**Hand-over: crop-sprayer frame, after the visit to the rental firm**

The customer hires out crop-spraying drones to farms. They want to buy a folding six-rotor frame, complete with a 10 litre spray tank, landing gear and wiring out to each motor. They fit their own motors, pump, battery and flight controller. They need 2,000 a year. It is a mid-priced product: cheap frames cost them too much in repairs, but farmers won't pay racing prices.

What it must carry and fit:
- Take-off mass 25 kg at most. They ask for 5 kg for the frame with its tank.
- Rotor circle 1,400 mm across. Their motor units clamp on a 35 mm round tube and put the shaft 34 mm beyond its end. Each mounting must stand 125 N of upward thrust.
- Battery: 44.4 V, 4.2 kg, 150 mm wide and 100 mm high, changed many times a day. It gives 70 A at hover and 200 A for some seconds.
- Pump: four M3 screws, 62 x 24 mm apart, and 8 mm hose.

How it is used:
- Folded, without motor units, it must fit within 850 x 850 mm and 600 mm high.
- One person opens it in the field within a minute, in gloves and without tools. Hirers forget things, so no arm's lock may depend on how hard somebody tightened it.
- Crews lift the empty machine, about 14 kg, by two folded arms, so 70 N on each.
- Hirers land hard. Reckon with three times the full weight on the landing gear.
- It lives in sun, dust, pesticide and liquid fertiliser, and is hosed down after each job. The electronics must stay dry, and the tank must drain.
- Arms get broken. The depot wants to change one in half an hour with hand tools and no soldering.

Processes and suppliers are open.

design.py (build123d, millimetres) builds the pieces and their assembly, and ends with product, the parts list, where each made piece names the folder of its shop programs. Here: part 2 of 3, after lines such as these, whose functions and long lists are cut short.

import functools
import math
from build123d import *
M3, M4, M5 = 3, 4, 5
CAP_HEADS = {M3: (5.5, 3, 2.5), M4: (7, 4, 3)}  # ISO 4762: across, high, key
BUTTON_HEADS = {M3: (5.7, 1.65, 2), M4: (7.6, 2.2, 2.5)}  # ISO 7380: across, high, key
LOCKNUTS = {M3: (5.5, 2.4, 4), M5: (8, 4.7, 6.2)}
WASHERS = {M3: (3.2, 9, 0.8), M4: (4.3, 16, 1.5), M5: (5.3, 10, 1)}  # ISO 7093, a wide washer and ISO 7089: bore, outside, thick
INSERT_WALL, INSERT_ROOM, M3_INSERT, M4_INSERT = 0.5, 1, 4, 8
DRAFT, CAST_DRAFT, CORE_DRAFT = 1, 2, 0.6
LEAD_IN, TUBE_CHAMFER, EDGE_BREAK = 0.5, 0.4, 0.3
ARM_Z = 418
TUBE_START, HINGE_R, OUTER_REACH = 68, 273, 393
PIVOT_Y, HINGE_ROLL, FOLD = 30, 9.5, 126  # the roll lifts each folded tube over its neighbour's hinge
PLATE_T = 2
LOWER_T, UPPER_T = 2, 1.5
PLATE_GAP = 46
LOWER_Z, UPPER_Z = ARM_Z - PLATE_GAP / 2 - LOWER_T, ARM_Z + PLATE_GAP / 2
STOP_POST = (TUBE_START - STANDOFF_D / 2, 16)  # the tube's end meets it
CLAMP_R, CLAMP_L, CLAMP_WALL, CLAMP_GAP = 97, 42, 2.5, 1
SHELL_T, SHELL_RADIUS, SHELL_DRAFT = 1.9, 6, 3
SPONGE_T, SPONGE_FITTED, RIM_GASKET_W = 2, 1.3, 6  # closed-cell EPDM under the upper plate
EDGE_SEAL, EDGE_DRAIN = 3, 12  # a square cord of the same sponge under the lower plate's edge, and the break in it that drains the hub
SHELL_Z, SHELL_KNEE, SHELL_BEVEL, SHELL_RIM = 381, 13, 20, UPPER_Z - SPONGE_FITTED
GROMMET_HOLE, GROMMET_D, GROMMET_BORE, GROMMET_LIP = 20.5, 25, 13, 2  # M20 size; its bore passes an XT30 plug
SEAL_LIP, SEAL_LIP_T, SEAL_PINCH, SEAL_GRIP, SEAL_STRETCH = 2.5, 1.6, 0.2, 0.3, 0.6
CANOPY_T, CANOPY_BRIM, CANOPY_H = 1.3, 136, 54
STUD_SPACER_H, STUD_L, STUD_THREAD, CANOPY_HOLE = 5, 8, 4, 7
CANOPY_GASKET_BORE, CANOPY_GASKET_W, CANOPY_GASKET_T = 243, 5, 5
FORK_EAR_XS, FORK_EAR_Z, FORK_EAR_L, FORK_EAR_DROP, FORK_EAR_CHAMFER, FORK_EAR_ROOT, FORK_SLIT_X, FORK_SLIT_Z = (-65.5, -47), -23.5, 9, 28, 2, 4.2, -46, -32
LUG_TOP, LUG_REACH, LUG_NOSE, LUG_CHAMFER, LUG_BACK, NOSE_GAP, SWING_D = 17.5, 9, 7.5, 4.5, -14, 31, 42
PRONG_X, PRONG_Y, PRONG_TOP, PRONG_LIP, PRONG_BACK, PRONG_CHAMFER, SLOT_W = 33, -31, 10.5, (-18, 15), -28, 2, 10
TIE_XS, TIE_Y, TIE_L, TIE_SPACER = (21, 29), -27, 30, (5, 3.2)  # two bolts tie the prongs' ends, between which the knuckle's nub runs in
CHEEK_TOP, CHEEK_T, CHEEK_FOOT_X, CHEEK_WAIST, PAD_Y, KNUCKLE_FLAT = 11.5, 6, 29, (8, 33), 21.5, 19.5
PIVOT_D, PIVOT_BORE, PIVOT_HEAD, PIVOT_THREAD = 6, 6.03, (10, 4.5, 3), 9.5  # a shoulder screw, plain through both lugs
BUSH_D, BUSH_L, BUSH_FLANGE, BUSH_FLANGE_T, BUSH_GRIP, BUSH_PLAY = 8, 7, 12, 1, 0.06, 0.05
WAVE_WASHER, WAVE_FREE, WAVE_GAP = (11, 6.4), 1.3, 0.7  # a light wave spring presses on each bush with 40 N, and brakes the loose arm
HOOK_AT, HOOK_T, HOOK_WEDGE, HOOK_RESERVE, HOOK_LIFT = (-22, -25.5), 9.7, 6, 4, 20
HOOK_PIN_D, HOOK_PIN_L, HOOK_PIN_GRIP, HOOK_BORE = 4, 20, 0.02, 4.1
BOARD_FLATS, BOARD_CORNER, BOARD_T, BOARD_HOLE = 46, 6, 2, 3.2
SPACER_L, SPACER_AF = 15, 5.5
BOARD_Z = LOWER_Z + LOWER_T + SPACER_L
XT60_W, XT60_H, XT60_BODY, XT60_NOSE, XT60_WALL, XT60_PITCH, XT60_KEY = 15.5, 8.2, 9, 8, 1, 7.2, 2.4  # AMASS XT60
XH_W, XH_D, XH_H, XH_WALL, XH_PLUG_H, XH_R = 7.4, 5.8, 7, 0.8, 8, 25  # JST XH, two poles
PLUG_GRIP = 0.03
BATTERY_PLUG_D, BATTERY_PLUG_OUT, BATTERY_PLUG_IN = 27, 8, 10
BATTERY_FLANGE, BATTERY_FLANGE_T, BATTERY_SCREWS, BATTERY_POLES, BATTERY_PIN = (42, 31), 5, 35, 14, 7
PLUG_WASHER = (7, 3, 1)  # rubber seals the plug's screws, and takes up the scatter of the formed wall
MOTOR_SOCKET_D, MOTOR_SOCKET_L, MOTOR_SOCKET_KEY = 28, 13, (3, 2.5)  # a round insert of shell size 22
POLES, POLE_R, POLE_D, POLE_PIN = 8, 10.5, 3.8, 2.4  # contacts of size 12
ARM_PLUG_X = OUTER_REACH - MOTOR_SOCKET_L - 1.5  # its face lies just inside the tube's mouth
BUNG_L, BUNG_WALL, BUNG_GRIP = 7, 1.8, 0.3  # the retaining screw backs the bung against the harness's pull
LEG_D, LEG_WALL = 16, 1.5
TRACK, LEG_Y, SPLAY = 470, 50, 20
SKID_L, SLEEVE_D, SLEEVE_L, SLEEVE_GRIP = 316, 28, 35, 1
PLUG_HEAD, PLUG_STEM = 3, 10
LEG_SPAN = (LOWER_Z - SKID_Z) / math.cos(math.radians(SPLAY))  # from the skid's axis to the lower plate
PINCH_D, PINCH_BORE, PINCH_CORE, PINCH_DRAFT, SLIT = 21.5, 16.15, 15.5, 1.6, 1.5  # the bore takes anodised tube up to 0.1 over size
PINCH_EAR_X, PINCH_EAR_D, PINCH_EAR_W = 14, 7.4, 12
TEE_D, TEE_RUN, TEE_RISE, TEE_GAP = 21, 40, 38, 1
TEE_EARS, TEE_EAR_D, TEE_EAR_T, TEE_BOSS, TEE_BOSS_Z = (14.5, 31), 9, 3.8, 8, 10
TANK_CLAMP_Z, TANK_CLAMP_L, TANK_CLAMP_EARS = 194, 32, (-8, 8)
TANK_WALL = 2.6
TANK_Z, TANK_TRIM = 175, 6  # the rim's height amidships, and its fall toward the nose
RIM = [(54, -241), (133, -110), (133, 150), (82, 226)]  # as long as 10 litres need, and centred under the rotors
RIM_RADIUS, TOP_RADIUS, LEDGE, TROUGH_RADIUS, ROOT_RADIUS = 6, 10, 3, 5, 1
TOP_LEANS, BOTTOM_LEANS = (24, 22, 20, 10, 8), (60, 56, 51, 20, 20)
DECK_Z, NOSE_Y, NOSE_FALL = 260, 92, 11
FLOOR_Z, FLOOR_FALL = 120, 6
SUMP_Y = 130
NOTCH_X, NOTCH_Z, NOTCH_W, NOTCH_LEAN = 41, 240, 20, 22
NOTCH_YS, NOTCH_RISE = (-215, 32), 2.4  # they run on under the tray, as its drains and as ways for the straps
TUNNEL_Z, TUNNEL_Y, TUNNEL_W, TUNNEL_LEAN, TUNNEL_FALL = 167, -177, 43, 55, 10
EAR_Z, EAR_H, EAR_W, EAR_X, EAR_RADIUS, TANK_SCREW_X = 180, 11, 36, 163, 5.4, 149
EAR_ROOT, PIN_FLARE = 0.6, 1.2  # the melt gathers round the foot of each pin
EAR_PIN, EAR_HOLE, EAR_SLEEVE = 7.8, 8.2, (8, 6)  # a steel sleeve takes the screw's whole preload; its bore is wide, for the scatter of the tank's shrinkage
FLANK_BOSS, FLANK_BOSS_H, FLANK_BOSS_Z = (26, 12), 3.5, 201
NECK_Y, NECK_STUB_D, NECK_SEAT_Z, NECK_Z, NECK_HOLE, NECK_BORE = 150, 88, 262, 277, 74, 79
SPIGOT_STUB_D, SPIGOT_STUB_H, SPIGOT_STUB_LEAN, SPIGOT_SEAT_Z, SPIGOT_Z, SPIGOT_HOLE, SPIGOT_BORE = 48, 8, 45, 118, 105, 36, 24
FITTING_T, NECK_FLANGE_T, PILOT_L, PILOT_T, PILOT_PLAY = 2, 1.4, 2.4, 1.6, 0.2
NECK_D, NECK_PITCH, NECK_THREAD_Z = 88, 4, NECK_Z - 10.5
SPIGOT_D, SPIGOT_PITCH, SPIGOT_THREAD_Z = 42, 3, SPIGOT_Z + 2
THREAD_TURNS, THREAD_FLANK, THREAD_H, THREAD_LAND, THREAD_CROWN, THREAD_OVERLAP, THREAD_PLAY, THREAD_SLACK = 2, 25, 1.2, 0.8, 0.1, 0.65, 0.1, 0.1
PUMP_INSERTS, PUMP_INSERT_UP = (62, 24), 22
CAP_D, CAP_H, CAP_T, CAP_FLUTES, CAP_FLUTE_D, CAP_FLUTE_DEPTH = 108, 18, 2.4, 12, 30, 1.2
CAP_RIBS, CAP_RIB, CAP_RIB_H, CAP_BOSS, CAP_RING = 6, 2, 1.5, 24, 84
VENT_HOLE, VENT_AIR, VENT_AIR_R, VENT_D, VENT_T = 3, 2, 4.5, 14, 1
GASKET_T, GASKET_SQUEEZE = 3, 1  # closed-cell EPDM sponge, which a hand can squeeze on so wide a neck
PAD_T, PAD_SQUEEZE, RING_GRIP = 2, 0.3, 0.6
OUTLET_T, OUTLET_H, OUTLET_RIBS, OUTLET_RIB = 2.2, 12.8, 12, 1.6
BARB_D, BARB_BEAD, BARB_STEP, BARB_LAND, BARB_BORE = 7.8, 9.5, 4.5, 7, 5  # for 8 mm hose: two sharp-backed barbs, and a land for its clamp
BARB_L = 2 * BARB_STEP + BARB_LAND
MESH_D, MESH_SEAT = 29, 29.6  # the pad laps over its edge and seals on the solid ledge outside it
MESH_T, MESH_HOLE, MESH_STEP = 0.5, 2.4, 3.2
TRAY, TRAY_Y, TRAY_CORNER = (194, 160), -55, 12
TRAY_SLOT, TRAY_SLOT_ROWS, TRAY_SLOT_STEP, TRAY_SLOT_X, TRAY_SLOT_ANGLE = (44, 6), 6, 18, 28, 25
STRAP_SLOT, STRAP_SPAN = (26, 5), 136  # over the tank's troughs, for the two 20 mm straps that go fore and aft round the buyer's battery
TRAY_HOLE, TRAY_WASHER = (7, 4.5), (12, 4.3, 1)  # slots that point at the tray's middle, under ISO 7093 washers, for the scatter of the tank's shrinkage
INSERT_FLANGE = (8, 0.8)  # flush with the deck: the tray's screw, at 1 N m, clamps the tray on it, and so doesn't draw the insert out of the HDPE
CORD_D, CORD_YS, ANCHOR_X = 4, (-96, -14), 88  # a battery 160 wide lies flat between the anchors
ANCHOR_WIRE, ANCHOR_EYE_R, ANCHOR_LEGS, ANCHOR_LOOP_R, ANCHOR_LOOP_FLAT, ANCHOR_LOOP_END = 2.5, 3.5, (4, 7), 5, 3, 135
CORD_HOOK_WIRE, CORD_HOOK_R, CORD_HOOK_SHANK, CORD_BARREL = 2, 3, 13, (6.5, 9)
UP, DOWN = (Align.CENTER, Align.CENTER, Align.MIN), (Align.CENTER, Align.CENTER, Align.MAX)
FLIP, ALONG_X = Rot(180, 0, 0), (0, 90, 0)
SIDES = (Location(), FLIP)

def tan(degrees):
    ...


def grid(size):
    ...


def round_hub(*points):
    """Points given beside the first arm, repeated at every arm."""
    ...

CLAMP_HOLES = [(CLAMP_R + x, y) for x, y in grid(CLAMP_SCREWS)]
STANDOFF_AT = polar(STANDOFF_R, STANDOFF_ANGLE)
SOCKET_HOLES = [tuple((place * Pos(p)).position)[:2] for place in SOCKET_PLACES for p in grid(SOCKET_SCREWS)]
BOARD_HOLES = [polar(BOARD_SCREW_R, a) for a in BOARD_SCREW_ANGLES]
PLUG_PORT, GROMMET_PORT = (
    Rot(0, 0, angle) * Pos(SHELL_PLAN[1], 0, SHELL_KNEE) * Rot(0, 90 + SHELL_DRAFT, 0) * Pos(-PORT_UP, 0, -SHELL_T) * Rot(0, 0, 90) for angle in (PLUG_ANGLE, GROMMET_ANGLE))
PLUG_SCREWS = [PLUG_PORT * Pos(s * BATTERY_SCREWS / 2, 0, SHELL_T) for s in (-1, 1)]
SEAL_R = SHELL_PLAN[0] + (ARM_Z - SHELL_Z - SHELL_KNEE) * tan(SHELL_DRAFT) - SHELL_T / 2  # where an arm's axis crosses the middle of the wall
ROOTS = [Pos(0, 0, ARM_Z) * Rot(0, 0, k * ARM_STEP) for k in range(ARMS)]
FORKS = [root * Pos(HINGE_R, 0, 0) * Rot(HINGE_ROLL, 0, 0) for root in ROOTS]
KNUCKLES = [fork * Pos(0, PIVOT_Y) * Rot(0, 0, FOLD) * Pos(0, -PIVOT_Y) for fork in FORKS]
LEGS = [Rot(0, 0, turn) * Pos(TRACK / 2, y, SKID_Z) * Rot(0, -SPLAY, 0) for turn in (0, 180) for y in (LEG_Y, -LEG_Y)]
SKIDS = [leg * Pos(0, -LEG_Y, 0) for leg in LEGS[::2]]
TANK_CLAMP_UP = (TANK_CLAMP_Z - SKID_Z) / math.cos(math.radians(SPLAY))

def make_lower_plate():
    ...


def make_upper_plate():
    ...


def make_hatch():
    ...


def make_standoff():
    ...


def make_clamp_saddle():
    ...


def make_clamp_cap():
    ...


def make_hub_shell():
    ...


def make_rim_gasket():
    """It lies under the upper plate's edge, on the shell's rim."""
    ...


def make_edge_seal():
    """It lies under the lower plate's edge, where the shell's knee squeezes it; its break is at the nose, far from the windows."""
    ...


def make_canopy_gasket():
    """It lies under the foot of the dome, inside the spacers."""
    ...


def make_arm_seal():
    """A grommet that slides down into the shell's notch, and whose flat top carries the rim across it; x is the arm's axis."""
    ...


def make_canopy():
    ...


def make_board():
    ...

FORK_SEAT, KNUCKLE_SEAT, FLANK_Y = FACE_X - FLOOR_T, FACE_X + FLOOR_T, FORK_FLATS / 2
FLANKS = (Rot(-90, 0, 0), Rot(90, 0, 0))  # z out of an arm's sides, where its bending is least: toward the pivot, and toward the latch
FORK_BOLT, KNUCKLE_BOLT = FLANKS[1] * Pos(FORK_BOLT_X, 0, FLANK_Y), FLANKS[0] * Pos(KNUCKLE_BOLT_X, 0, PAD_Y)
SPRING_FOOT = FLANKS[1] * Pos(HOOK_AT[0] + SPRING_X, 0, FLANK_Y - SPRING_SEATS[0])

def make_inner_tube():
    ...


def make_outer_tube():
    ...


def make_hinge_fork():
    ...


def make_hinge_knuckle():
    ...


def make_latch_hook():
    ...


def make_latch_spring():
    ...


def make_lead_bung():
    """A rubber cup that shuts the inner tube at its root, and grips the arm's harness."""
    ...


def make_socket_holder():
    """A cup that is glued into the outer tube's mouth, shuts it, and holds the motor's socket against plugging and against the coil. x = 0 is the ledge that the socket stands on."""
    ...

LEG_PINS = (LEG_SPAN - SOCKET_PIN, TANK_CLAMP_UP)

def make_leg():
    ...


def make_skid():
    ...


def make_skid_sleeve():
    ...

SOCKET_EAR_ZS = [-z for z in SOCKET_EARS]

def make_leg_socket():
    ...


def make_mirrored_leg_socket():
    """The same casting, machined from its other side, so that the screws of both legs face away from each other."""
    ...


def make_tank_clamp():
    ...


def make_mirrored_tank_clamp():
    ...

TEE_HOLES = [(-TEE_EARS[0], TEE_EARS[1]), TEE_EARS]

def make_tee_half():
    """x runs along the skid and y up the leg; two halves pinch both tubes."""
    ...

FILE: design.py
# ---------------------------------------------------------------- tank

RIM_PLANE = Plane(Pos(0, 0, TANK_Z) * Rot(-TANK_TRIM, 0, 0))
FLOOR_PLANE = Plane(Pos(0, SUMP_Y, FLOOR_Z) * Rot(180 - FLOOR_FALL, 0, 0))
TANK_EARS = [(sx * TANK_SCREW_X, y) for sx in (1, -1) for y in (LEG_Y, -LEG_Y)]
TRAY_HOLES = [(sx * ANCHOR_X, y) for sx in (1, -1) for y in CORD_YS]


def tank_sides(leans, way, inset=0):
    """The planes of the walls that rise (way 1) or fall (-1) from the rim's edges, normals outward."""
    corners = [Vector(-RIM[0][0], RIM[0][1]), *map(Vector, RIM), Vector(-RIM[-1][0], RIM[-1][1])]
    sides = []
    for a, b, lean in zip(corners, corners[1:], leans):
        out = (b - a).normalized().rotate(Axis.Z, -90)
        origin, normal = (a + b) / 2 - out * inset, out + Vector(0, 0, way * tan(lean))
        for sx in (1, -1) if abs(out.X) > 1e-6 else (1,):
            sides.append(Plane(RIM_PLANE.location * Plane((sx * origin.X, origin.Y, 0), z_dir=(sx * normal.X, normal.Y, normal.Z)).location))
    return sides


def rounded_block(planes, radius):
    """What lies behind all the planes, grown by a radius."""
    with BuildPart(mode=Mode.PRIVATE) as block:
        Box(2 * TRACK, 2 * TRACK, 2 * TRACK)
        for plane in planes:
            split(bisect_by=plane, keep=Keep.BOTTOM)
        offset(amount=radius, kind=Kind.ARC)
    return block.part


def trough(place, width, lean, length, radius):
    """A rounded cutter with a flat bottom at the place's origin, flanks that lean out, and its end at the place's y = 0."""
    planes = [Plane((0, 0, RIM_RADIUS), z_dir=(0, 0, -1)), Plane((0, 0, length / 2)), Plane((0, -length, 0), z_dir=(0, -1, 0))]
    planes += [Plane((0, -RIM_RADIUS, RIM_RADIUS), z_dir=(0, 1, -tan(lean)))]
    planes += [Plane((sx * (width / 2 - RIM_RADIUS), 0, RIM_RADIUS), z_dir=(sx, 0, -tan(lean))) for sx in (1, -1)]
    return place * rounded_block(planes, radius)


def thread_ridge(crest, pitch, inward=False):
    """A right-hand ridge from z = 0 up, in single turns, on a neck or inside a cap; its foot reaches into what carries it."""
    def flank(depth, side):
        return crest / 2 + (depth if inward else -depth), side * (THREAD_LAND / 2 + depth * tan(THREAD_FLANK))

    high = THREAD_H + THREAD_PLAY
    with BuildPart(mode=Mode.PRIVATE) as turn:
        with BuildLine():
            Helix(pitch, pitch, crest / 2)
        with BuildSketch(Plane.XZ):
            with BuildLine():
                sides = Polyline(flank(THREAD_CROWN, -1), flank(high, -1), flank(high, 1), flank(THREAD_CROWN, 1))
                ThreePointArc(sides @ 1, (crest / 2, 0), sides @ 0)
            make_face()
        sweep(is_frenet=True)
    return [Pos(0, 0, k * pitch) * turn.part for k in range(THREAD_TURNS)]


def pin_foot(radius, skin):
    """The flare where the skin on a pin meets the skin on the wall, whose outside is z = 0."""
    with BuildPart(mode=Mode.PRIVATE) as foot:
        with Locations((0, 0, -skin - PIN_FLARE)):
            Cone(radius + skin - LEAD_IN / 2, radius + skin + 2 * PIN_FLARE, 2 * PIN_FLARE, align=UP)
    return foot.part


def insert_pin(d, length, skin):
    """The pin that forms an insert's hole, with the skin that grows on it. Those that stand across the pull are loose, and are drawn before the mould opens."""
    with BuildPart(mode=Mode.PRIVATE) as pin:
        Cylinder(d / 2 + INSERT_WALL + skin, 2 * (length + INSERT_ROOM + skin))
        fillet(pin.edges().sort_by(Axis.Z)[0], LEAD_IN + skin)
        if skin:
            add(pin_foot(d / 2 + INSERT_WALL, skin))
    return pin.part


STERN = tank_sides(TOP_LEANS, 1, LEDGE + TOP_RADIUS)[0].offset(TOP_RADIUS)
STERN_UP = Vector(1, 0, 0).cross(-STERN.z_dir)
PUMP_SEATS = [Plane(STERN.origin + STERN_UP * (PUMP_INSERT_UP + v) + Vector(u, 0, 0), z_dir=STERN.z_dir).location for u, v in grid(PUMP_INSERTS)]
FLANK_SEATS = [
    Plane(wall.intersect(Axis((0, y, FLANK_BOSS_Z), (1, 0, 0))) + wall.z_dir * FLANK_BOSS_H, z_dir=wall.z_dir).location
    for wall in (side.offset(TOP_RADIUS) for side in tank_sides(TOP_LEANS, 1, LEDGE + TOP_RADIUS)[3:5]) for y in (LEG_Y, -LEG_Y)]


@functools.cache
def tank_body(skin=0):
    """The tank as a solid, less a skin: facets with rounded edges above and below the rim."""
    deck = [Plane.XY.offset(DECK_Z), Plane(Pos(0, NOSE_Y, DECK_Z) * Rot(-NOSE_FALL, 0, 0))]
    under = Plane(RIM_PLANE.origin, z_dir=-RIM_PLANE.z_dir)
    floors = [FLOOR_PLANE, Plane(Pos(0, SUMP_Y, FLOOR_Z) * Rot(180 + FLOOR_FALL, 0, 0))]
    with BuildPart() as tank:
        add(rounded_block(tank_sides(TOP_LEANS, 1, LEDGE + TOP_RADIUS) + [p.offset(-TOP_RADIUS) for p in deck] + [under.offset(TOP_RADIUS)], TOP_RADIUS - skin))
        split(bisect_by=under, keep=Keep.BOTTOM)
        add(rounded_block(tank_sides(BOTTOM_LEANS, -1) + [RIM_PLANE] + [p.offset(-RIM_RADIUS) for p in floors], RIM_RADIUS - skin))
        fillet(tank.edges(Select.NEW), LEDGE + skin)
        for x in (NOTCH_X, -NOTCH_X):
            place = Pos(x, NOTCH_YS[0], NOTCH_Z) * Rot(NOTCH_RISE, 0, 0) * Pos(0, NOTCH_YS[1] - NOTCH_YS[0])
            add(trough(place, NOTCH_W, NOTCH_LEAN, 2 * TRAY[1], RIM_RADIUS + skin), mode=Mode.SUBTRACT)
            fillet(tank.edges(Select.NEW), TROUGH_RADIUS - skin)
        add(trough(Pos(0, TUNNEL_Y, TUNNEL_Z) * Rot(-TUNNEL_FALL, 180, 0) * Pos(0, -TUNNEL_Y), TUNNEL_W, TUNNEL_LEAN, 2 * SUMP_Y, RIM_RADIUS + skin), mode=Mode.SUBTRACT)
        fillet(tank.edges(Select.NEW), TROUGH_RADIUS - skin)
        with BuildPart(mode=Mode.PRIVATE) as ear:
            with BuildSketch():
                RectangleRounded(2 * EAR_W - 2 * skin, EAR_W - 2 * skin, TOP_RADIUS - skin)
            extrude(amount=EAR_H / 2 - skin, both=True)
            fillet(ear.edges().filter_by(lambda e: abs(e.center().Z) > skin / 2 + 1), EAR_RADIUS - skin)
        with Locations([(math.copysign(EAR_X - EAR_W, x), y, EAR_Z - EAR_H / 2) for x, y in TANK_EARS]):
            add(ear.part)
        fillet(tank.edges(Select.NEW), EAR_ROOT + skin)
        with Locations([seat * Pos(0, 0, -skin) for seat in FLANK_SEATS]):
            spread = (FLANK_BOSS[0] - FLANK_BOSS[1]) / 2
            top = FLANK_BOSS[1] / 2 - skin * FLANK_BOSS_H / (spread + math.hypot(spread, FLANK_BOSS_H))
            Cone(top + 1.2 * spread, top, 1.2 * FLANK_BOSS_H, align=DOWN)
        with Locations((0, NECK_Y, NECK_SEAT_Z - skin)):
            Cylinder(NECK_STUB_D / 2 - skin, NECK_STUB_D / 2, align=DOWN)
        fillet(tank.edges(Select.NEW), ROOT_RADIUS + skin)
        fillet(tank.edges().sort_by(Axis.Z)[-1], ROOT_RADIUS)
        with Locations((0, SUMP_Y, SPIGOT_SEAT_Z + skin)):
            seat = SPIGOT_STUB_D / 2 - skin * tan(45 - SPIGOT_STUB_LEAN / 2)
            Cone(seat, seat + SPIGOT_STUB_H * tan(SPIGOT_STUB_LEAN), SPIGOT_STUB_H, align=UP)
        # Pins in the mould grow sleeves through the ears, and blind bosses for the inserts
        with Locations([(x, y, EAR_Z) for x, y in TANK_EARS]):
            Hole(EAR_PIN / 2 + skin, 2 * EAR_H)
            if skin:
                add([Pos(0, 0, -EAR_H / 2) * side * Pos(0, 0, EAR_H / 2) * pin_foot(EAR_PIN / 2, skin) for side in SIDES], mode=Mode.SUBTRACT)
        with Locations([(x, y, DECK_Z) for x, y in TRAY_HOLES]):
            add(insert_pin(M4, M4_INSERT, skin), mode=Mode.SUBTRACT)
            Hole(INSERT_FLANGE[0] / 2, INSERT_FLANGE[1])
        with Locations(PUMP_SEATS + FLANK_SEATS):
            add(insert_pin(M3, M3_INSERT, skin), mode=Mode.SUBTRACT)
    return tank.part


def make_tank():
    with BuildPart() as tank:
        add(tank_body())
        add(tank_body(TANK_WALL), mode=Mode.SUBTRACT)
        with Locations((0, NECK_Y, NECK_SEAT_Z)):
            Hole(NECK_HOLE / 2, 2 * TANK_WALL)
        with Locations((0, SUMP_Y, SPIGOT_SEAT_Z)):
            Hole(SPIGOT_HOLE / 2, 2 * TANK_WALL)
        with Locations([(x, y, EAR_Z) for x, y in TANK_EARS]):
            Hole(EAR_HOLE / 2, 2 * EAR_H)
    return tank.part


def make_filler_neck():
    """z = 0 is the face that is welded; a pilot centres it in the tank's hole."""
    root, high, pilot = NECK_D / 2 - THREAD_H, NECK_Z - NECK_SEAT_Z, (NECK_HOLE - PILOT_PLAY) / 2
    with BuildPart() as neck:
        with BuildSketch(Plane.XZ):
            Polygon(
                (pilot - PILOT_T, -PILOT_L), (pilot - LEAD_IN, -PILOT_L), (pilot, LEAD_IN - PILOT_L), (pilot, 0), (NECK_STUB_D / 2, 0), (NECK_STUB_D / 2, NECK_FLANGE_T),
                (root, FITTING_T), (root, high), (NECK_BORE / 2, high), (NECK_BORE / 2 - high * tan(DRAFT), 2 * FITTING_T), (pilot - PILOT_T + LEAD_IN / 2, FITTING_T), align=None)
        revolve(axis=Axis.Z)
        with Locations((0, 0, NECK_THREAD_Z - NECK_SEAT_Z)):
            add(thread_ridge(NECK_D, NECK_PITCH))
    return neck.part


def make_outlet_spigot():
    """z = 0 is the face that is welded; the pad seals on the ledge at its other end."""
    root, low, pilot = SPIGOT_D / 2 - THREAD_H, SPIGOT_Z - SPIGOT_SEAT_Z, (SPIGOT_HOLE - PILOT_PLAY) / 2
    bore, flange = pilot - PILOT_T, SPIGOT_STUB_D / 2 - ROOT_RADIUS
    with BuildPart() as spigot:
        with BuildSketch(Plane.XZ):
            Polygon(
                (SPIGOT_BORE / 2, low), (root, low), (root, -FITTING_T), (flange, -FITTING_T + LEAD_IN / 2), (flange, 0), (pilot, 0), (pilot, PILOT_L - LEAD_IN), (pilot - LEAD_IN, PILOT_L),
                (bore, PILOT_L), (bore + low * tan(DRAFT), low + FITTING_T + 1), (SPIGOT_BORE / 2, low + FITTING_T), align=None)
        revolve(axis=Axis.Z)
        with Locations((0, 0, SPIGOT_THREAD_Z - SPIGOT_SEAT_Z)):
            add(thread_ridge(SPIGOT_D, SPIGOT_PITCH))
    return spigot.part


CAP_SKIRT, CAP_BORE, CAP_Z = CAP_H - CAP_T, NECK_D + 2 * THREAD_PLAY, NECK_Z + GASKET_T - GASKET_SQUEEZE
OUTLET_BORE, OUTLET_Z = SPIGOT_D + 2 * THREAD_PLAY, SPIGOT_Z - PAD_T + PAD_SQUEEZE - MESH_T
RIDGE_STEP = THREAD_LAND + THREAD_OVERLAP * tan(THREAD_FLANK) + THREAD_SLACK  # from a neck's ridge to the cap's, which bears on it


def make_filler_cap():
    """z = 0 is the face that presses the gasket."""
    slant = CAP_SKIRT * tan(DRAFT)
    with BuildPart() as cap:
        with BuildSketch(Plane.XY.offset(-CAP_SKIRT)):
            Circle(CAP_D / 2)
        extrude(amount=CAP_H, taper=DRAFT)
        fillet(cap.edges().sort_by(Axis.Z)[-1], CAP_T)
        with Locations((0, 0, -CAP_SKIRT)), PolarLocations((CAP_D + CAP_FLUTE_D) / 2 - CAP_FLUTE_DEPTH, CAP_FLUTES, 180 / CAP_FLUTES):
            Cone(CAP_FLUTE_D / 2, CAP_FLUTE_D / 2 + 2 * slant, CAP_H, align=UP, mode=Mode.SUBTRACT)
        with BuildSketch(Plane.XZ):
            inside, outside = NECK_D / 2 + CAP_T + slant, CAP_D / 2 - CAP_RIB - CAP_FLUTE_DEPTH
            Polygon((0, 0), (0, -CAP_SKIRT), (CAP_BORE / 2 + slant, -CAP_SKIRT), (CAP_BORE / 2, 0), align=None)
            Polygon((inside, 0), (inside - slant, -CAP_SKIRT), (outside, -CAP_SKIRT), (outside - slant, 0), align=None)
        revolve(axis=Axis.Z, mode=Mode.SUBTRACT)
        with BuildSketch(Plane.XY.offset(CAP_T)):
            with PolarLocations(CAP_RING / 4, CAP_RIBS):
                Rectangle(CAP_RING / 2 - CAP_RIB, CAP_RIB)
            Circle(CAP_BOSS / 2)
            Circle(CAP_BOSS / 2 - CAP_RIB, mode=Mode.SUBTRACT)
        extrude(amount=CAP_RIB_H)
        with BuildSketch(Plane.XY.offset(CAP_T)):
            Circle(CAP_RING / 2 + CAP_RIB / 2)
            Circle(CAP_RING / 2 - CAP_RIB, mode=Mode.SUBTRACT)
        extrude(amount=CAP_RIB_H)
        Hole(VENT_HOLE / 2)
        with PolarLocations(VENT_AIR_R, 3):
            Hole(VENT_AIR / 2)
        with Locations((0, 0, NECK_THREAD_Z - RIDGE_STEP - CAP_Z)):
            add(thread_ridge(NECK_D - 2 * THREAD_OVERLAP, NECK_PITCH, inward=True))
    return cap.part


def flat_ring(outside, inside, thick):
    with BuildPart() as ring:
        Cylinder(outside / 2, thick, align=UP)
        Hole(inside / 2)
    return ring.part


def make_cap_gasket():
    return flat_ring(CAP_BORE + RING_GRIP, NECK_HOLE, GASKET_T)


def make_outlet_pad():
    return flat_ring(OUTLET_BORE + RING_GRIP, SPIGOT_BORE + 1, PAD_T)


def make_outlet_cap():
    """z = 0 is the recess that carries the filter, and a funnel leads from under it to the barb."""
    outside, funnel = OUTLET_BORE / 2 + OUTLET_T, OUTLET_T
    neck, tip = -funnel - OUTLET_T, -funnel - OUTLET_T - BARB_L
    barbs = [(d / 2, tip + k * BARB_STEP) for k in (1, 2) for d in (BARB_BEAD, BARB_D)]
    with BuildPart() as cap:
        with BuildSketch(Plane.XZ):
            Polygon(
                (BARB_BORE / 2 - BARB_L * tan(CORE_DRAFT), tip), (BARB_D / 2 - LEAD_IN / 2, tip), *barbs, (BARB_D / 2, neck),
                (SPIGOT_BORE / 2, -OUTLET_T), (outside, -OUTLET_T), (outside + OUTLET_H * tan(DRAFT), OUTLET_H),
                (OUTLET_BORE / 2 + OUTLET_H * tan(DRAFT), OUTLET_H), (OUTLET_BORE / 2, MESH_T), (MESH_SEAT / 2 + MESH_T / 2, MESH_T), (MESH_SEAT / 2, 0),
                (SPIGOT_BORE / 2, 0), (BARB_BORE / 2, -funnel), align=None)
        revolve(axis=Axis.Z)
        with Locations((0, 0, OUTLET_H)), PolarLocations(outside + LEAD_IN, OUTLET_RIBS):
            Cone(OUTLET_RIB - OUTLET_H * tan(2 * DRAFT), OUTLET_RIB, OUTLET_H, align=DOWN)
        with Locations((0, 0, SPIGOT_THREAD_Z + RIDGE_STEP - OUTLET_Z)):
            add(thread_ridge(SPIGOT_D - 2 * THREAD_OVERLAP, SPIGOT_PITCH, inward=True))
    return cap.part


TRAY_SLOTS = [Pos(sx * TRAY_SLOT_X, (k - (TRAY_SLOT_ROWS - 1) / 2) * TRAY_SLOT_STEP) * Rot(0, 0, sx * TRAY_SLOT_ANGLE) for sx in (1, -1) for k in range(TRAY_SLOT_ROWS)]
STRAP_SLOTS = [Pos(spot) for spot in grid((2 * NOTCH_X, STRAP_SPAN))]
SCREW_SLOTS = [Pos(x, y - TRAY_Y) * Rot(0, 0, math.degrees(math.atan2(y - TRAY_Y, x))) for x, y in TRAY_HOLES]


def make_battery_tray():
    with BuildPart() as tray:
        with BuildSketch():
            RectangleRounded(*TRAY, TRAY_CORNER)
            with Locations(TRAY_SLOTS):
                SlotOverall(*TRAY_SLOT, mode=Mode.SUBTRACT)
            with Locations(STRAP_SLOTS):
                SlotOverall(*STRAP_SLOT, mode=Mode.SUBTRACT)
            with Locations(SCREW_SLOTS):
                SlotOverall(*TRAY_HOLE, mode=Mode.SUBTRACT)
        extrude(amount=PLATE_T)
    return tray.part


ANCHOR_LOOP_Y = -ANCHOR_LEGS[1] - ANCHOR_EYE_R


def anchor_line():
    """The middle of the wire, from the hairpin's tip; the screw stands at the origin."""
    r, flat = ANCHOR_EYE_R, ANCHOR_LOOP_FLAT / 2
    with BuildLine(Plane.XZ.offset(-ANCHOR_LOOP_Y), mode=Mode.PRIVATE) as loop:
        Line((0, 0), (flat, 0))
        CenterArc((flat, ANCHOR_LOOP_R), ANCHOR_LOOP_R, -90, 180)
        Line((flat, 2 * ANCHOR_LOOP_R), (-flat, 2 * ANCHOR_LOOP_R))
        CenterArc((-flat, ANCHOR_LOOP_R), ANCHOR_LOOP_R, 90, ANCHOR_LOOP_END)
    with BuildLine(mode=Mode.PRIVATE) as line:
        Line((r, -ANCHOR_LEGS[0]), (r, 0))
        CenterArc((0, 0), r, 0, 180)
        Line((-r, 0), (-r, -ANCHOR_LEGS[1]))
        CenterArc((0, -ANCHOR_LEGS[1]), r, 180, 90)
        add(loop.line)
    return line.wire()


def make_cord_anchor():
    path = anchor_line()
    with BuildPart() as anchor:
        with BuildSketch(Plane(path @ 0, z_dir=path % 0)):
            Circle(ANCHOR_WIRE / 2)
        sweep(path=path)
    return anchor.part


# ---------------------------------------------------------------- bought parts


@functools.cache
def make_cap_screw(d, length):
    across, high, key = CAP_HEADS[d]
    with BuildPart() as screw:
        Cylinder(across / 2, high, align=UP)
        chamfer(screw.edges().sort_by(Axis.Z)[-1], high / 10)
        Cylinder(d / 2, length, align=DOWN)
        with BuildSketch(Plane.XY.offset(high)):
            RegularPolygon(key / 2, 6, major_radius=False)
        extrude(amount=-high / 2, mode=Mode.SUBTRACT)
    return screw.part


@functools.cache
def make_button_screw(d, length):
    across, high, key = BUTTON_HEADS[d]
    with BuildPart() as screw:
        with BuildSketch(Plane.XZ):
            with BuildLine():
                Polyline((key * 0.6, high), (0, high), (0, -length), (d / 2, -length), (d / 2, 0), (across / 2, 0), (across / 2, high / 6))
                RadiusArc((key * 0.6, high), (across / 2, high / 6), across * 0.7)
            make_face()
        revolve(axis=Axis.Z)
        with BuildSketch(Plane.XY.offset(high)):
            RegularPolygon(key / 2, 6, major_radius=False)
        extrude(amount=-high * 0.6, mode=Mode.SUBTRACT)
    return screw.part


def make_locknut(d):
    flats, hexagon, overall = LOCKNUTS[d]
    with BuildPart() as nut:
        with BuildSketch():
            RegularPolygon(flats / 2, 6, major_radius=False)
        extrude(amount=hexagon)
        Cylinder(flats * 0.47, overall, align=UP)
        Hole(d / 2)
    return nut.part


def make_washer(d):
    bore, outside, thick = WASHERS[d]
    return flat_ring(outside, bore, thick)


def make_insert(d, length):
    with BuildPart() as insert:
        Cylinder(d / 2 + INSERT_WALL, length, align=DOWN)
        Hole(d / 2)
    return insert.part


def make_tray_insert():
    with BuildPart() as insert:
        add(make_insert(M4, M4_INSERT))
        Cylinder(INSERT_FLANGE[0] / 2, INSERT_FLANGE[1], align=DOWN)
        Hole(M4 / 2)
    return insert.part


def make_spacer():
    with BuildPart() as spacer:
        with BuildSketch():
            RegularPolygon(SPACER_AF / 2, 6, major_radius=False)
        extrude(amount=SPACER_L)
        Hole(M3 / 2)
    return spacer.part


def make_stud_spacer():
    with BuildPart() as spacer:
        with BuildSketch():
            RegularPolygon(SPACER_AF / 2, 6, major_radius=False)
        extrude(amount=STUD_SPACER_H)
        Cylinder(M3 / 2, STUD_L, align=DOWN)
        with Locations((0, 0, STUD_SPACER_H)):
            Hole(M3 / 2, STUD_THREAD)
    return spacer.part


def make_ear_sleeve():
    return flat_ring(*EAR_SLEEVE, EAR_H)


def keyed_outline(width, height, inset=0):
    """Two cut corners key a power connector."""
    with BuildSketch(Plane.YZ, mode=Mode.PRIVATE) as outline:
        Rectangle(width - 2 * inset, height - 2 * inset)
        chamfer(outline.vertices().group_by(Axis.X)[-1], XT60_KEY - inset / 2)
    return outline.sketch


def make_xt60_socket():
    with BuildPart() as socket:
        extrude(keyed_outline(XT60_W, XT60_H), amount=-XT60_BODY)
        extrude(keyed_outline(XT60_W, XT60_H, XT60_WALL - PLUG_GRIP), amount=XT60_NOSE)
    return socket.part


POLE_PLACES = [Rot(360 * (k + 0.5) / POLES, 0, 0) * Pos(0, 0, POLE_R) * Rot(*ALONG_X) for k in range(POLES)]


def make_motor_socket():
    """A keyed insulator for a ring of plated contacts."""
    with BuildPart() as socket:
        with BuildSketch(Plane.YZ):
            Circle(MOTOR_SOCKET_D / 2)
            with Locations((0, -MOTOR_SOCKET_D / 2)):
                Rectangle(*MOTOR_SOCKET_KEY, mode=Mode.SUBTRACT)
        extrude(amount=MOTOR_SOCKET_L)
        with Locations(POLE_PLACES):
            Hole(POLE_D / 2)
    return socket.part


def make_socket_contact():
    with BuildPart() as contact:
        Cylinder(POLE_D / 2, MOTOR_SOCKET_L, align=UP)
        with Locations((0, 0, MOTOR_SOCKET_L)):
            Hole(POLE_PIN / 2, MOTOR_SOCKET_L / 2)
    return contact.part


def make_xt60_plug():
    with BuildPart() as plug:
        extrude(keyed_outline(XT60_W, XT60_H), amount=2 * XT60_NOSE)
        extrude(keyed_outline(XT60_W, XT60_H, XT60_WALL), amount=XT60_NOSE, mode=Mode.SUBTRACT)
    return plug.part


def make_signal_socket():
    with BuildPart() as socket:
        Box(XH_D, XH_W, XH_H, align=UP)
        with Locations((0, 0, 2 * XH_WALL)):
            Box(XH_D - 2 * XH_WALL, XH_W - 2 * XH_WALL, XH_H, align=UP, mode=Mode.SUBTRACT)
    return socket.part


def make_signal_plug():
    with BuildPart() as plug:
        Box(XH_D - 2 * (XH_WALL - PLUG_GRIP), XH_W - 2 * (XH_WALL - PLUG_GRIP), XH_PLUG_H, align=UP)
    return plug.part


def make_battery_plug():
    """z = 0 is the face of the flange, which seals on the inside of the shell; the shroud opens along z."""
    with BuildPart() as plug:
        with Locations((0, 0, BATTERY_PLUG_OUT)):
            Cylinder(BATTERY_PLUG_D / 2, BATTERY_PLUG_OUT + BATTERY_PLUG_IN, align=DOWN)
        with BuildSketch():
            SlotOverall(*BATTERY_FLANGE)
            with GridLocations(BATTERY_SCREWS, 0, 2, 1):
                Circle(M3 / 2, mode=Mode.SUBTRACT)
        extrude(amount=-BATTERY_FLANGE_T)
        with BuildSketch(Plane.XY.offset(-BATTERY_FLANGE_T)):
            Circle(BATTERY_PLUG_D / 2 - XT60_WALL)
            with GridLocations(BATTERY_POLES, 0, 2, 1):
                Circle(BATTERY_PIN / 2, mode=Mode.SUBTRACT)
        extrude(amount=BATTERY_FLANGE_T + BATTERY_PLUG_OUT, mode=Mode.SUBTRACT)
    return plug.part


def make_pump_grommet():
    """z = 0 is the inside of the shell; a thin membrane stays shut until the lead is pushed through it."""
    neck, top = GROMMET_HOLE / 2 + SEAL_GRIP, SHELL_T + GROMMET_LIP
    with BuildPart() as grommet:
        with BuildSketch(Plane.XZ):
            Polygon(
                (GROMMET_BORE / 2, -2 * GROMMET_LIP), (neck - 1, -2 * GROMMET_LIP), (neck + 1, 0), (neck, 0), (neck, SHELL_T), (GROMMET_D / 2, SHELL_T),
                (GROMMET_D / 2 - 1, top), (0, top), (0, top - LEAD_IN), (GROMMET_BORE / 2, top - LEAD_IN), align=None)
        revolve(axis=Axis.Z)
    return grommet.part


def make_pivot_bolt():
    across, high, key = PIVOT_HEAD
    with BuildPart() as bolt:
        Cylinder(across / 2, high, align=UP)
        chamfer(bolt.edges().sort_by(Axis.Z)[-1], LEAD_IN)
        Cylinder(PIVOT_D / 2, 2 * LUG_TOP, align=DOWN)
        Cylinder(M5 / 2, 2 * LUG_TOP + PIVOT_THREAD, align=DOWN)
        with BuildSketch(Plane.XY.offset(high)):
            RegularPolygon(key / 2, 6, major_radius=False)
        extrude(amount=-high / 2, mode=Mode.SUBTRACT)
    return bolt.part


def make_pivot_bush():
    """z = 0 is the underside of its flange."""
    with BuildPart() as bush:
        Cylinder(BUSH_FLANGE / 2, BUSH_FLANGE_T, align=UP)
        Cylinder((BUSH_D + BUSH_GRIP) / 2, BUSH_L - BUSH_FLANGE_T, align=DOWN)
        Hole((PIVOT_D + BUSH_PLAY) / 2)
    return bush.part


def make_wave_washer():
    return flat_ring(*WAVE_WASHER, WAVE_GAP)


def make_tie_spacer():
    return flat_ring(*TIE_SPACER, SLOT_W)


def make_hook_pin():
    with BuildPart() as pin:
        Cylinder(HOOK_PIN_D / 2, HOOK_PIN_L, align=UP)
        chamfer(pin.edges().filter_by(GeomType.CIRCLE), TUBE_CHAMFER)
    return pin.part


def make_skid_plug():
    with BuildPart() as plug:
        Cylinder(LEG_D / 2, PLUG_HEAD, align=UP)
        fillet(plug.edges().sort_by(Axis.Z)[-1], PLUG_HEAD / 2)
        Cylinder(LEG_D / 2 - LEG_WALL + 0.02, PLUG_STEM, align=DOWN)
    return plug.part

def make_vent_valve():
    """The umbrella lies under the cap's air holes; its stem is pulled through until the bead holds."""
    with BuildPart() as valve:
        Cone(VENT_HOLE, VENT_D / 2, VENT_T, align=DOWN)
        Cylinder(VENT_HOLE / 2, CAP_T, align=UP)
        with Locations((0, 0, CAP_T)):
            Cone(VENT_HOLE / 2 + LEAD_IN, VENT_HOLE / 3, CAP_RIB_H, align=UP)
    return valve.part


def make_cord_hook():
    """The origin is the middle of its bow; its barrel is crimped on the cord."""
    with BuildPart() as hook:
        with BuildLine() as wire:
            Line((-CORD_HOOK_SHANK, -CORD_HOOK_R), (0, -CORD_HOOK_R))
            CenterArc((0, 0), CORD_HOOK_R, -90, 200)
        with BuildSketch(Plane(wire.line @ 0, z_dir=(1, 0, 0))):
            Circle(CORD_HOOK_WIRE / 2)
        sweep()
        with Locations(Plane(wire.line @ 0, z_dir=(-1, 0, 0))):
            Cylinder(CORD_BARREL[0] / 2, CORD_BARREL[1], align=UP)
    return hook.part


def make_filter():
    with BuildPart() as mesh:
        Cylinder(MESH_D / 2, MESH_T, align=UP)
        with GridLocations(MESH_STEP, MESH_STEP, 5, 5):
            Hole(MESH_HOLE / 2)
    return mesh.part


# ---------------------------------------------------------------- assembly


def at_height(points, z, turn=Location()):
    return [Pos(x, y, z) * turn for x, y in points]


if __name__ == "__main__":
    standoff, saddle, clamp_cap, seal = make_standoff(), make_clamp_saddle(), make_clamp_cap(), make_arm_seal()
    inner_tube, outer_tube, fork, knuckle = make_inner_tube(), make_outer_tube(), make_hinge_fork(), make_hinge_knuckle()
    hook, spring, bung, anchor, cord_hook = make_latch_hook(), make_latch_spring(), make_lead_bung(), make_cord_anchor(), make_cord_hook()
    leg, skid, sleeve, tee = make_leg(), make_skid(), make_skid_sleeve(), make_tee_half()
    socket, tank_clamp, mirrored_socket, mirrored_clamp = make_leg_socket(), make_tank_clamp(), make_mirrored_leg_socket(), make_mirrored_tank_clamp()
    spacer, skid_plug, xt60_socket, xt60_plug = make_spacer(), make_skid_plug(), make_xt60_socket(), make_xt60_plug()
    signal_socket, signal_plug, motor_socket, contact = make_signal_socket(), make_signal_plug(), make_motor_socket(), make_socket_contact()
    holder, hook_pin, tie_spacer, wave_washer = make_socket_holder(), make_hook_pin(), make_tie_spacer(), make_wave_washer()
    pivot_bolt, pivot_bush, stud_spacer, ear_sleeve = make_pivot_bolt(), make_pivot_bush(), make_stud_spacer(), make_ear_sleeve()
    m3_nut, m5_nut, m3_washer, m4_washer, m5_washer = make_locknut(M3), make_locknut(M5), make_washer(M3), make_washer(M4), make_washer(M5)
    m3_insert, m4_insert, tray_washer = make_insert(M3, M3_INSERT), make_tray_insert(), flat_ring(*TRAY_WASHER)

    floor, roof, board_top = LOWER_Z + LOWER_T, UPPER_Z + UPPER_T, BOARD_Z + BOARD_T
    belly, canopy_z, bung_x = Pos(0, 0, SHELL_Z), roof + STUD_SPACER_H - CANOPY_T, CLAMP_R - M3 / 2 - BUNG_L
    lead_z = board_top + XT60_H / 2 - ARM_Z
    to_x = Rot(*ALONG_X)
    sockets = [place * Pos(0, 0, LEG_SPAN) for place in LEGS]
    tank_clamps = [place * Pos(0, 0, TANK_CLAMP_UP) for place in LEGS]
    leg_flanks = [FLANKS[k % 2] for k in range(len(LEGS))]  # the side of each leg that faces away from its neighbour
    pinch_ears_zs = [LEG_SPAN + z for z in SOCKET_EAR_ZS] + [TANK_CLAMP_UP + z for z in TANK_CLAMP_EARS]
    tees = [place * Rot(0, 0, 90) * Rot(90, 0, 0) for place in LEGS]
    skid_ends = [place * Rot(turn, 0, 0) * Pos(0, 0, SKID_L / 2) for place in SKIDS for turn in (90, -90)]
    pivots = [place * Pos(0, PIVOT_Y, 0) for place in FORKS]
    hooks = [place * Pos(HOOK_AT) for place in FORKS]
    ties = [place * Pos(x, TIE_Y) for x in TIE_XS for place in FORKS]
    connectors = [root * Pos(BOARD_FLATS, 0, lead_z) for root in ROOTS]
    signals = [root * Pos(XH_R, 0, board_top - ARM_Z) for root in ROOTS]
    tee_ear = TEE_GAP / 2 + TEE_EAR_T
    tray_top = DECK_Z + PLATE_T
    anchors = at_height(TRAY_HOLES, tray_top + TRAY_WASHER[2] + ANCHOR_WIRE / 2)
    hooked = (ANCHOR_WIRE + CORD_HOOK_WIRE - ANCHOR_LOOP_FLAT) / 2 - ANCHOR_LOOP_R - CORD_HOOK_R
    cord_hooks = [place * Pos(0, ANCHOR_LOOP_Y, ANCHOR_LOOP_R) * Rot(0, 0, 180 * (place.position.X < 0)) * Pos(hooked, 0, 0) for place in anchors]

    assembly = Compound(children=[
        Pos(0, 0, LOWER_Z) * make_lower_plate(),  # Lower plate-1
        Pos(0, 0, LOWER_Z - EDGE_SEAL) * make_edge_seal(),  # Edge seal-1
        Pos(0, 0, UPPER_Z) * make_upper_plate(),  # Upper plate-1
        Pos(0, 0, UPPER_Z) * make_hatch(),  # Hatch-1
        belly * make_hub_shell(),  # Hub shell-1
        Pos(0, 0, UPPER_Z - SPONGE_T) * make_rim_gasket(),  # Rim gasket-1
        Pos(0, 0, canopy_z - CANOPY_GASKET_T) * make_canopy_gasket(),  # Canopy gasket-1
        Pos(0, 0, canopy_z) * make_canopy(),  # Canopy-1
        *[place * standoff for place in at_height(round_hub(STANDOFF_AT) + round_hub(STOP_POST), floor)],  # Standoff
        *[root * Pos(CLAMP_R, 0, 0) * FLIP * saddle for root in ROOTS],  # Clamp saddle
        *[root * Pos(CLAMP_R, 0, 0) * clamp_cap for root in ROOTS],  # Clamp cap
        *[place * make_button_screw(M3, 8) for place in at_height(round_hub(*CLAMP_HOLES), LOWER_Z, FLIP)],  # Saddle screw
        *[place * make_cap_screw(M3, 35) for place in at_height(round_hub(*CLAMP_HOLES), roof)],  # Clamp screw
        *[root * Pos(CLAMP_R, 0, PLATE_GAP / 2) * make_cap_screw(M3, 10) for root in ROOTS],  # Retaining screw
        *[place * make_button_screw(M3, 8) for place in at_height(round_hub(STANDOFF_AT), LOWER_Z, FLIP)],  # Standoff screw
        *[place * m3_washer for place in at_height(round_hub(STOP_POST), LOWER_Z - SHELL_T, FLIP)],  # Shell washer
        *[place * make_button_screw(M3, 10) for place in at_height(round_hub(STOP_POST), LOWER_Z - SHELL_T - WASHERS[M3][2], FLIP)],  # Shell screw
        *[place * make_button_screw(M3, 10) for place in at_height(round_hub(STOP_POST), UPPER_Z + PLATE_T)],  # Hatch screw
        *[place * stud_spacer for place in at_height(round_hub(STANDOFF_AT), roof)],  # Canopy spacer
        *[place * m3_washer for place in at_height(round_hub(STANDOFF_AT), roof + STUD_SPACER_H)],  # Canopy washer
        *[place * make_button_screw(M3, 4) for place in at_height(round_hub(STANDOFF_AT), roof + STUD_SPACER_H + WASHERS[M3][2])],  # Canopy screw
        Pos(0, 0, BOARD_Z) * make_board(),  # Distribution board-1
        *[place * spacer for place in at_height(BOARD_HOLES, floor)],  # Board spacer
        *[place * make_button_screw(M3, 8) for place in at_height(BOARD_HOLES, LOWER_Z, FLIP)],  # Spacer screw
        *[place * make_button_screw(M3, 8) for place in at_height(BOARD_HOLES, board_top)],  # Board screw
        *[place * xt60_socket for place in connectors],  # Power socket
        *[place * xt60_plug for place in connectors],  # Power plug
        *[place * signal_socket for place in signals],  # Signal socket
        *[place * Pos(0, 0, 2 * XH_WALL) * signal_plug for place in signals],  # Signal plug
        belly * PLUG_PORT * make_battery_plug(),  # Battery plug-1
        *[belly * place * flat_ring(*PLUG_WASHER) for place in PLUG_SCREWS],  # Plug washer
        *[belly * place * Pos(0, 0, PLUG_WASHER[2]) * make_button_screw(M3, 8) for place in PLUG_SCREWS],  # Plug screw
        belly * GROMMET_PORT * make_pump_grommet(),  # Pump grommet-1
        *[root * Pos(TUBE_START, 0, 0) * inner_tube for root in ROOTS],  # Inner tube
        *[root * Pos(SEAL_R, 0, 0) * seal for root in ROOTS],  # Arm seal
        *[root * Pos(bung_x, 0, 0) * to_x * bung for root in ROOTS],  # Lead bung
        *[place * fork for place in FORKS],  # Hinge fork
        *[place * FORK_BOLT * make_button_screw(M3, 4) for place in FORKS],  # Fork bolt
        *[place * Pos(x, 0, FORK_EAR_Z) * FLANKS[1] * Pos(0, 0, PINCH_EAR_W / 2) * make_cap_screw(M3, 12) for x in FORK_EAR_XS for place in FORKS],  # Fork screw
        *[place * SPRING_FOOT * spring for place in FORKS],  # Latch spring
        *[place * hook for place in hooks],  # Latch hook
        *[place * Pos(0, 0, -HOOK_PIN_L / 2) * hook_pin for place in hooks],  # Hook pin
        *[place * Pos(0, 0, -SLOT_W / 2) * tie_spacer for place in ties],  # Tie spacer
        *[place * Pos(0, 0, PRONG_TOP) * make_cap_screw(M3, TIE_L) for place in ties],  # Tie screw
        *[place * FLIP * Pos(0, 0, PRONG_TOP) * Rot(0, 0, 30) * m3_nut for place in ties],  # Tie nut
        *[place * FLIP * Pos(0, 0, LUG_TOP) * pivot_bolt for place in pivots],  # Pivot bolt
        *[place * Pos(0, 0, LUG_TOP) * m5_washer for place in pivots],  # Pivot washer
        *[place * Pos(0, 0, LUG_TOP + WASHERS[M5][2]) * m5_nut for place in pivots],  # Pivot nut
        *[place * side * Pos(0, 0, CHEEK_TOP) * pivot_bush for side in SIDES for place in pivots],  # Pivot bush
        *[place * side * Pos(0, 0, CHEEK_TOP + BUSH_FLANGE_T) * wave_washer for side in SIDES for place in pivots],  # Wave washer
        *[place * knuckle for place in KNUCKLES],  # Hinge knuckle
        *[place * Pos(KNUCKLE_SEAT, 0, 0) * outer_tube for place in KNUCKLES],  # Outer tube
        *[place * KNUCKLE_BOLT * make_button_screw(M3, 5) for place in KNUCKLES],  # Knuckle bolt
        *[place * Pos(ARM_PLUG_X, 0, 0) * holder for place in KNUCKLES],  # Socket holder
        *[place * Pos(ARM_PLUG_X, 0, 0) * motor_socket for place in KNUCKLES],  # Motor socket
        *[place * Pos(ARM_PLUG_X, 0, 0) * pole * contact for pole in POLE_PLACES for place in KNUCKLES],  # Socket contact
        *[place * socket for place in sockets[1::2]],  # Leg socket
        *[place * mirrored_socket for place in sockets[::2]],  # Mirrored leg socket
        *[place * make_button_screw(M3, 8) for place in at_height(SOCKET_HOLES, floor)],  # Socket screw
        *[place * Pos(0, 0, LEG_D / 2) * leg for place in LEGS],  # Leg
        *[place * tank_clamp for place in tank_clamps[1::2]],  # Tank clamp
        *[place * mirrored_clamp for place in tank_clamps[::2]],  # Mirrored tank clamp
        *[place * Pos(PINCH_EAR_X, 0, z) * flank * Pos(0, 0, PINCH_EAR_W / 2) * make_cap_screw(M3, 12) for z in pinch_ears_zs for place, flank in zip(LEGS, leg_flanks)],  # Pinch screw
        *[place * Pos(0, 0, z) * flank * Pos(0, 0, PINCH_D / 2) * make_button_screw(M3, 5) for z in LEG_PINS for place, flank in zip(LEGS, leg_flanks)],  # Locating screw
        *[place * Rot(90, 0, 0) * skid for place in SKIDS],  # Skid
        *[place * Rot(0, turn, 0) * tee for turn in (0, 180) for place in tees],  # Tee half
        *[place * Pos(x, y, tee_ear) * make_cap_screw(M3, 14) for place in tees for x, y in TEE_HOLES],  # Tee screw
        *[place * Pos(0, 0, TEE_BOSS_Z) * make_cap_screw(M3, 25) for place in tees],  # Skid screw
        *[place * Pos(x, y, -tee_ear) * FLIP * Rot(0, 0, 30) * m3_nut for place in tees for x, y in TEE_HOLES],  # Tee nut
        *[place * Pos(0, 0, -TEE_BOSS_Z) * FLIP * m3_nut for place in tees],  # Skid nut
        *[place * Pos(0, 0, -SLEEVE_L) * sleeve for place in skid_ends],  # Skid sleeve
        *[place * skid_plug for place in skid_ends],  # Skid plug
        Pos(0, 0, 0) * make_tank(),  # Tank-1
        Pos(0, NECK_Y, NECK_SEAT_Z) * make_filler_neck(),  # Filler neck-1
        Pos(0, SUMP_Y, SPIGOT_SEAT_Z) * make_outlet_spigot(),  # Outlet spigot-1
        *[place * ear_sleeve for place in at_height(TANK_EARS, EAR_Z - EAR_H)],  # Ear sleeve
        *[place * m4_washer for place in at_height(TANK_EARS, EAR_Z - EAR_H, FLIP)],  # Tank washer
        *[place * make_cap_screw(M4, 20) for place in at_height(TANK_EARS, EAR_Z - EAR_H - WASHERS[M4][2], FLIP)],  # Tank screw
        *[place * m4_insert for place in at_height(TRAY_HOLES, DECK_Z)],  # Tray insert
        *[place * m3_insert for place in PUMP_SEATS],  # Pump insert
        *[place * m3_insert for place in FLANK_SEATS],  # Flank insert
        Pos(0, TRAY_Y, DECK_Z) * make_battery_tray(),  # Battery tray-1
        *[place * tray_washer for place in at_height(TRAY_HOLES, tray_top)],  # Tray washer
        *[place * anchor for place in anchors],  # Cord anchor
        *[place * Pos(0, 0, ANCHOR_WIRE / 2) * make_button_screw(M4, 12) for place in anchors],  # Tray screw
        *[place * cord_hook for place in cord_hooks],  # Cord hook
        Pos(0, NECK_Y, CAP_Z) * make_filler_cap(),  # Filler cap-1
        Pos(0, NECK_Y, CAP_Z - GASKET_T) * make_cap_gasket(),  # Cap gasket-1
        Pos(0, NECK_Y, CAP_Z) * make_vent_valve(),  # Vent valve-1
        Pos(0, SUMP_Y, OUTLET_Z) * make_outlet_cap(),  # Outlet cap-1
        Pos(0, SUMP_Y, OUTLET_Z) * make_filter(),  # Outlet filter-1
        Pos(0, SUMP_Y, OUTLET_Z + MESH_T) * make_outlet_pad(),  # Outlet pad-1
    ])

    def copies(name, last, first=1):
        return [f"{name}-{n}" for n in range(first, last + 1)]

    def each(name, n, step, count=2):
        """The copies of a piece that belong to arm or leg n."""
        return [f"{name}-{n + k * step}" for k in range(count)]

    def handed(name, n):
        """The socket or clamp of leg n."""
        return f"Mirrored {name.lower()}-{(n + 1) // 2}" if n % 2 else f"{name}-{n // 2}"

    def put(names, way=None, travel=None, **more):
        return {"put": [names] if isinstance(names, str) else names, **({"from": list(way), "travel": travel} if way else {}), **more}

    def made(name, material, finish, **more):
        return {name: {"folder": name.lower().replace(" ", "_"), "material": material, "finish": finish, **more}}

    def bought(what, *names, **more):
        return {name: {"bought": what, **more} for name in names}

    def thread(male, d, pitch, start, end):
        return {"male": male, "d": d, "pitch": pitch, "from": list(start), "to": list(end)}

    def point(place, *p):
        return list((place * Pos(*p)).position)

    def way(place, *d):
        return list((place * Pos(*d)).position - place.position)

    def stainless(what, *names, **more):
        return bought(what, *names, material="stainless steel 304", **more)

    LAMINATE, WROUGHT, HARD_SHEET, DIE_CAST = "phenolic laminate", "aluminium 6061-T6", "aluminium 7075-T6", "aluminium A380"
    NYLON = "PA6-GF30"
    BLACK, BLACK_PAINT, BLACK_ANODISED, BLACKENED, NATURAL = "#151515 plastic", "#141414 paint", "#141414 anodised", "blackened steel", "#e9e9e4 plastic"
    SOCKET_INSERT = "round socket insert, shell size 22, eight silver-plated contacts of 23 A"
    pieces = {
        **made("Lower plate", HARD_SHEET, BLACK_ANODISED), **made("Upper plate", HARD_SHEET, BLACK_ANODISED), **made("Hatch", LAMINATE, BLACK),
        **made("Hub shell", "ASA", BLACK), **made("Canopy", "ASA", "white plastic"),
        **made("Edge seal", "foam", "black rubber"), **made("Rim gasket", "foam", "black rubber"), **made("Canopy gasket", "foam", "black rubber"),
        **made("Standoff", WROUGHT, "#a01c2c anodised"),
        **made("Clamp saddle", DIE_CAST, BLACK_PAINT), **made("Clamp cap", DIE_CAST, BLACK_PAINT),
        **made("Distribution board", "FR4", "green plastic"),
        **made("Inner tube", WROUGHT, BLACK_ANODISED), **made("Outer tube", WROUGHT, BLACK_ANODISED),
        **made("Arm seal", "rubber EPDM", "black rubber"), **made("Lead bung", "rubber EPDM", "black rubber"),
        **made("Socket holder", NYLON, BLACK),
        **made("Hinge fork", WROUGHT, BLACK_ANODISED), **made("Hinge knuckle", WROUGHT, BLACK_ANODISED),
        **made("Latch hook", HARD_SHEET, BLACK_ANODISED), **made("Latch spring", "stainless steel 304", "stainless steel"),
        **made("Leg socket", DIE_CAST, BLACK_PAINT), **made("Mirrored leg socket", DIE_CAST, BLACK_PAINT),
        **made("Tank clamp", DIE_CAST, BLACK_PAINT), **made("Mirrored tank clamp", DIE_CAST, BLACK_PAINT),
        **made("Leg", WROUGHT, BLACK_ANODISED), **made("Skid", WROUGHT, BLACK_ANODISED),
        **made("Tee half", NYLON, BLACK), **made("Skid sleeve", "foam", "#23251f rubber"),
        **made("Tank", "HDPE", NATURAL), **made("Filler neck", "HDPE", NATURAL), **made("Outlet spigot", "HDPE", NATURAL),
        **made("Battery tray", LAMINATE, "#8b8788 plastic"), **made("Cord anchor", "stainless steel 304", BLACKENED),
        **made("Filler cap", "PP", BLACK), **made("Outlet cap", "PP", BLACK),
        **made("Cap gasket", "foam", "black rubber"), **made("Outlet pad", "silicone", "white rubber"),
        # Screws, nuts and washers are A2-70 against the spray; most of those that show are black-oxidised, but not the canopy's
        **stainless("ISO7380 M3x4", "Fork bolt", finish=BLACKENED), **stainless("ISO7380 M3x4 with nylon patch", "Canopy screw"),
        **stainless("ISO7380 M3x5", "Knuckle bolt", "Locating screw", finish=BLACKENED),
        **stainless("ISO7380 M3x8", "Plug screw", finish=BLACKENED),
        **bought("EPDM sealing washer for M3", "Plug washer", material="rubber EPDM", finish="black rubber", grams=0.05),
        **stainless("ISO7380 M3x8", "Saddle screw", "Standoff screw", "Socket screw", "Spacer screw", "Board screw"),
        **stainless("ISO7380 M3x10 with nylon patch", "Shell screw"), **stainless("ISO7380 M3x10", "Hatch screw"),
        **stainless("ISO7380 M4x12", "Tray screw", finish=BLACKENED),
        **stainless("ISO4762 M3x10", "Retaining screw"),
        **stainless("ISO4762 M3x12", "Pinch screw", "Fork screw", finish=BLACKENED),
        **stainless("ISO4762 M3x14", "Tee screw", finish=BLACKENED),
        **stainless("ISO4762 M3x25", "Skid screw", finish=BLACKENED),
        **stainless(f"ISO4762 M3x{TIE_L}", "Tie screw", finish=BLACKENED),
        **stainless("ISO4762 M3x35", "Clamp screw"),
        **stainless("ISO4762 M4x20", "Tank screw"),
        **stainless("ISO10511 M3", "Tee nut", "Skid nut", "Tie nut", finish=BLACKENED),
        **stainless("ISO7040 M5", "Pivot nut", finish=BLACKENED),
        **stainless(f"wave spring washer {WAVE_WASHER[0]} x {WAVE_WASHER[1]} x 0.2, {WAVE_FREE} free, 40 N at {WAVE_GAP}", "Wave washer", finish=BLACKENED, grams=0.1),
        **bought(f"ISO2338 {HOOK_PIN_D}x{HOOK_PIN_L}", "Hook pin", material="stainless steel 420", finish=BLACKENED),
        **bought(f"round aluminium spacer {TIE_SPACER[0]} x {TIE_SPACER[1]} x {SLOT_W}", "Tie spacer", material=WROUGHT, finish=BLACK_ANODISED, grams=0.3),
        **stainless("ISO7089 M5", "Pivot washer", finish=BLACKENED), **stainless("wide washer 4.3 x 16 x 1.5", "Tank washer", finish="stainless steel", grams=2.2),
        **stainless("large washer ISO 7093 for M4", "Tray washer", finish=BLACKENED, grams=0.8),
        **stainless("large washer ISO 7093 for M3", "Shell washer", "Canopy washer", finish="stainless steel", grams=0.35),
        **stainless(f"compression limiter, a plain sleeve {EAR_SLEEVE[0]} x {EAR_SLEEVE[1]} x {EAR_H}", "Ear sleeve", finish="stainless steel", grams=1.9),
        **stainless(f"hexagon stud spacer M3 x {STUD_SPACER_H}, male and female", "Canopy spacer", finish="stainless steel", grams=1.2,
                    threads=[thread(True, M3, 0.5, (0, 0, 0), (0, 0, -STUD_L)), thread(False, M3, 0.5, (0, 0, STUD_SPACER_H), (0, 0, STUD_SPACER_H - STUD_THREAD))]),
        **bought(f"shoulder screw ISO 7379, {PIVOT_D} x {2 * LUG_TOP:g}, M5, hardened and ground", "Pivot bolt", material="stainless steel 420", finish=BLACKENED, grams=12,
                 threads=[thread(True, M5, 0.8, (0, 0, -2 * LUG_TOP), (0, 0, -2 * LUG_TOP - PIVOT_THREAD))]),
        **bought(f"flanged polymer plain bush {PIVOT_D} x {BUSH_D} x {BUSH_L}", "Pivot bush", material=NYLON, finish=BLACK, grams=0.3),
        **bought("membrane grommet for an M20 hole", "Pump grommet", material="rubber EPDM", finish="black rubber", grams=2),
        **bought("INSERT M3x4", "Pump insert", "Flank insert"),
        **bought(f"flanged heat-set insert, knurled, M4 x {M4_INSERT}, flange {INSERT_FLANGE[0]} x {INSERT_FLANGE[1]}", "Tray insert", material="brass", finish="brass", grams=0.7,
                 threads=[thread(False, M4, 0.7, (0, 0, 0), (0, 0, -M4_INSERT))]),
        **bought(f"nylon hexagon spacer M3 x {SPACER_L}, tapped through", "Board spacer", material="PA6", finish="white plastic", grams=0.3, threads=[thread(False, M3, 0.5, (0, 0, 0), (0, 0, SPACER_L))]),
        **bought("AMASS XT60PW-F board socket, 60 A", "Power socket", material="PA6", finish="yellow plastic", grams=4),
        **bought("AMASS XT60-M cable plug, 60 A", "Power plug", material="PA6", finish="yellow plastic", grams=3.5),
        **bought(SOCKET_INSERT, "Motor socket", material="PA6", finish=BLACK, grams=6), **bought(SOCKET_INSERT, "Socket contact", material="brass", finish="silver", grams=0.75),
        **stainless("crimp-on hook for 4 mm elastic cord", "Cord hook", finish=BLACKENED, grams=1.5),
        **bought("JST XH header B2B-XH-A, 3 A", "Signal socket", material="PA6", finish="white plastic", grams=0.3),
        **bought("JST XH plug XHP-2, 3 A", "Signal plug", material="PA6", finish="white plastic", grams=0.2),
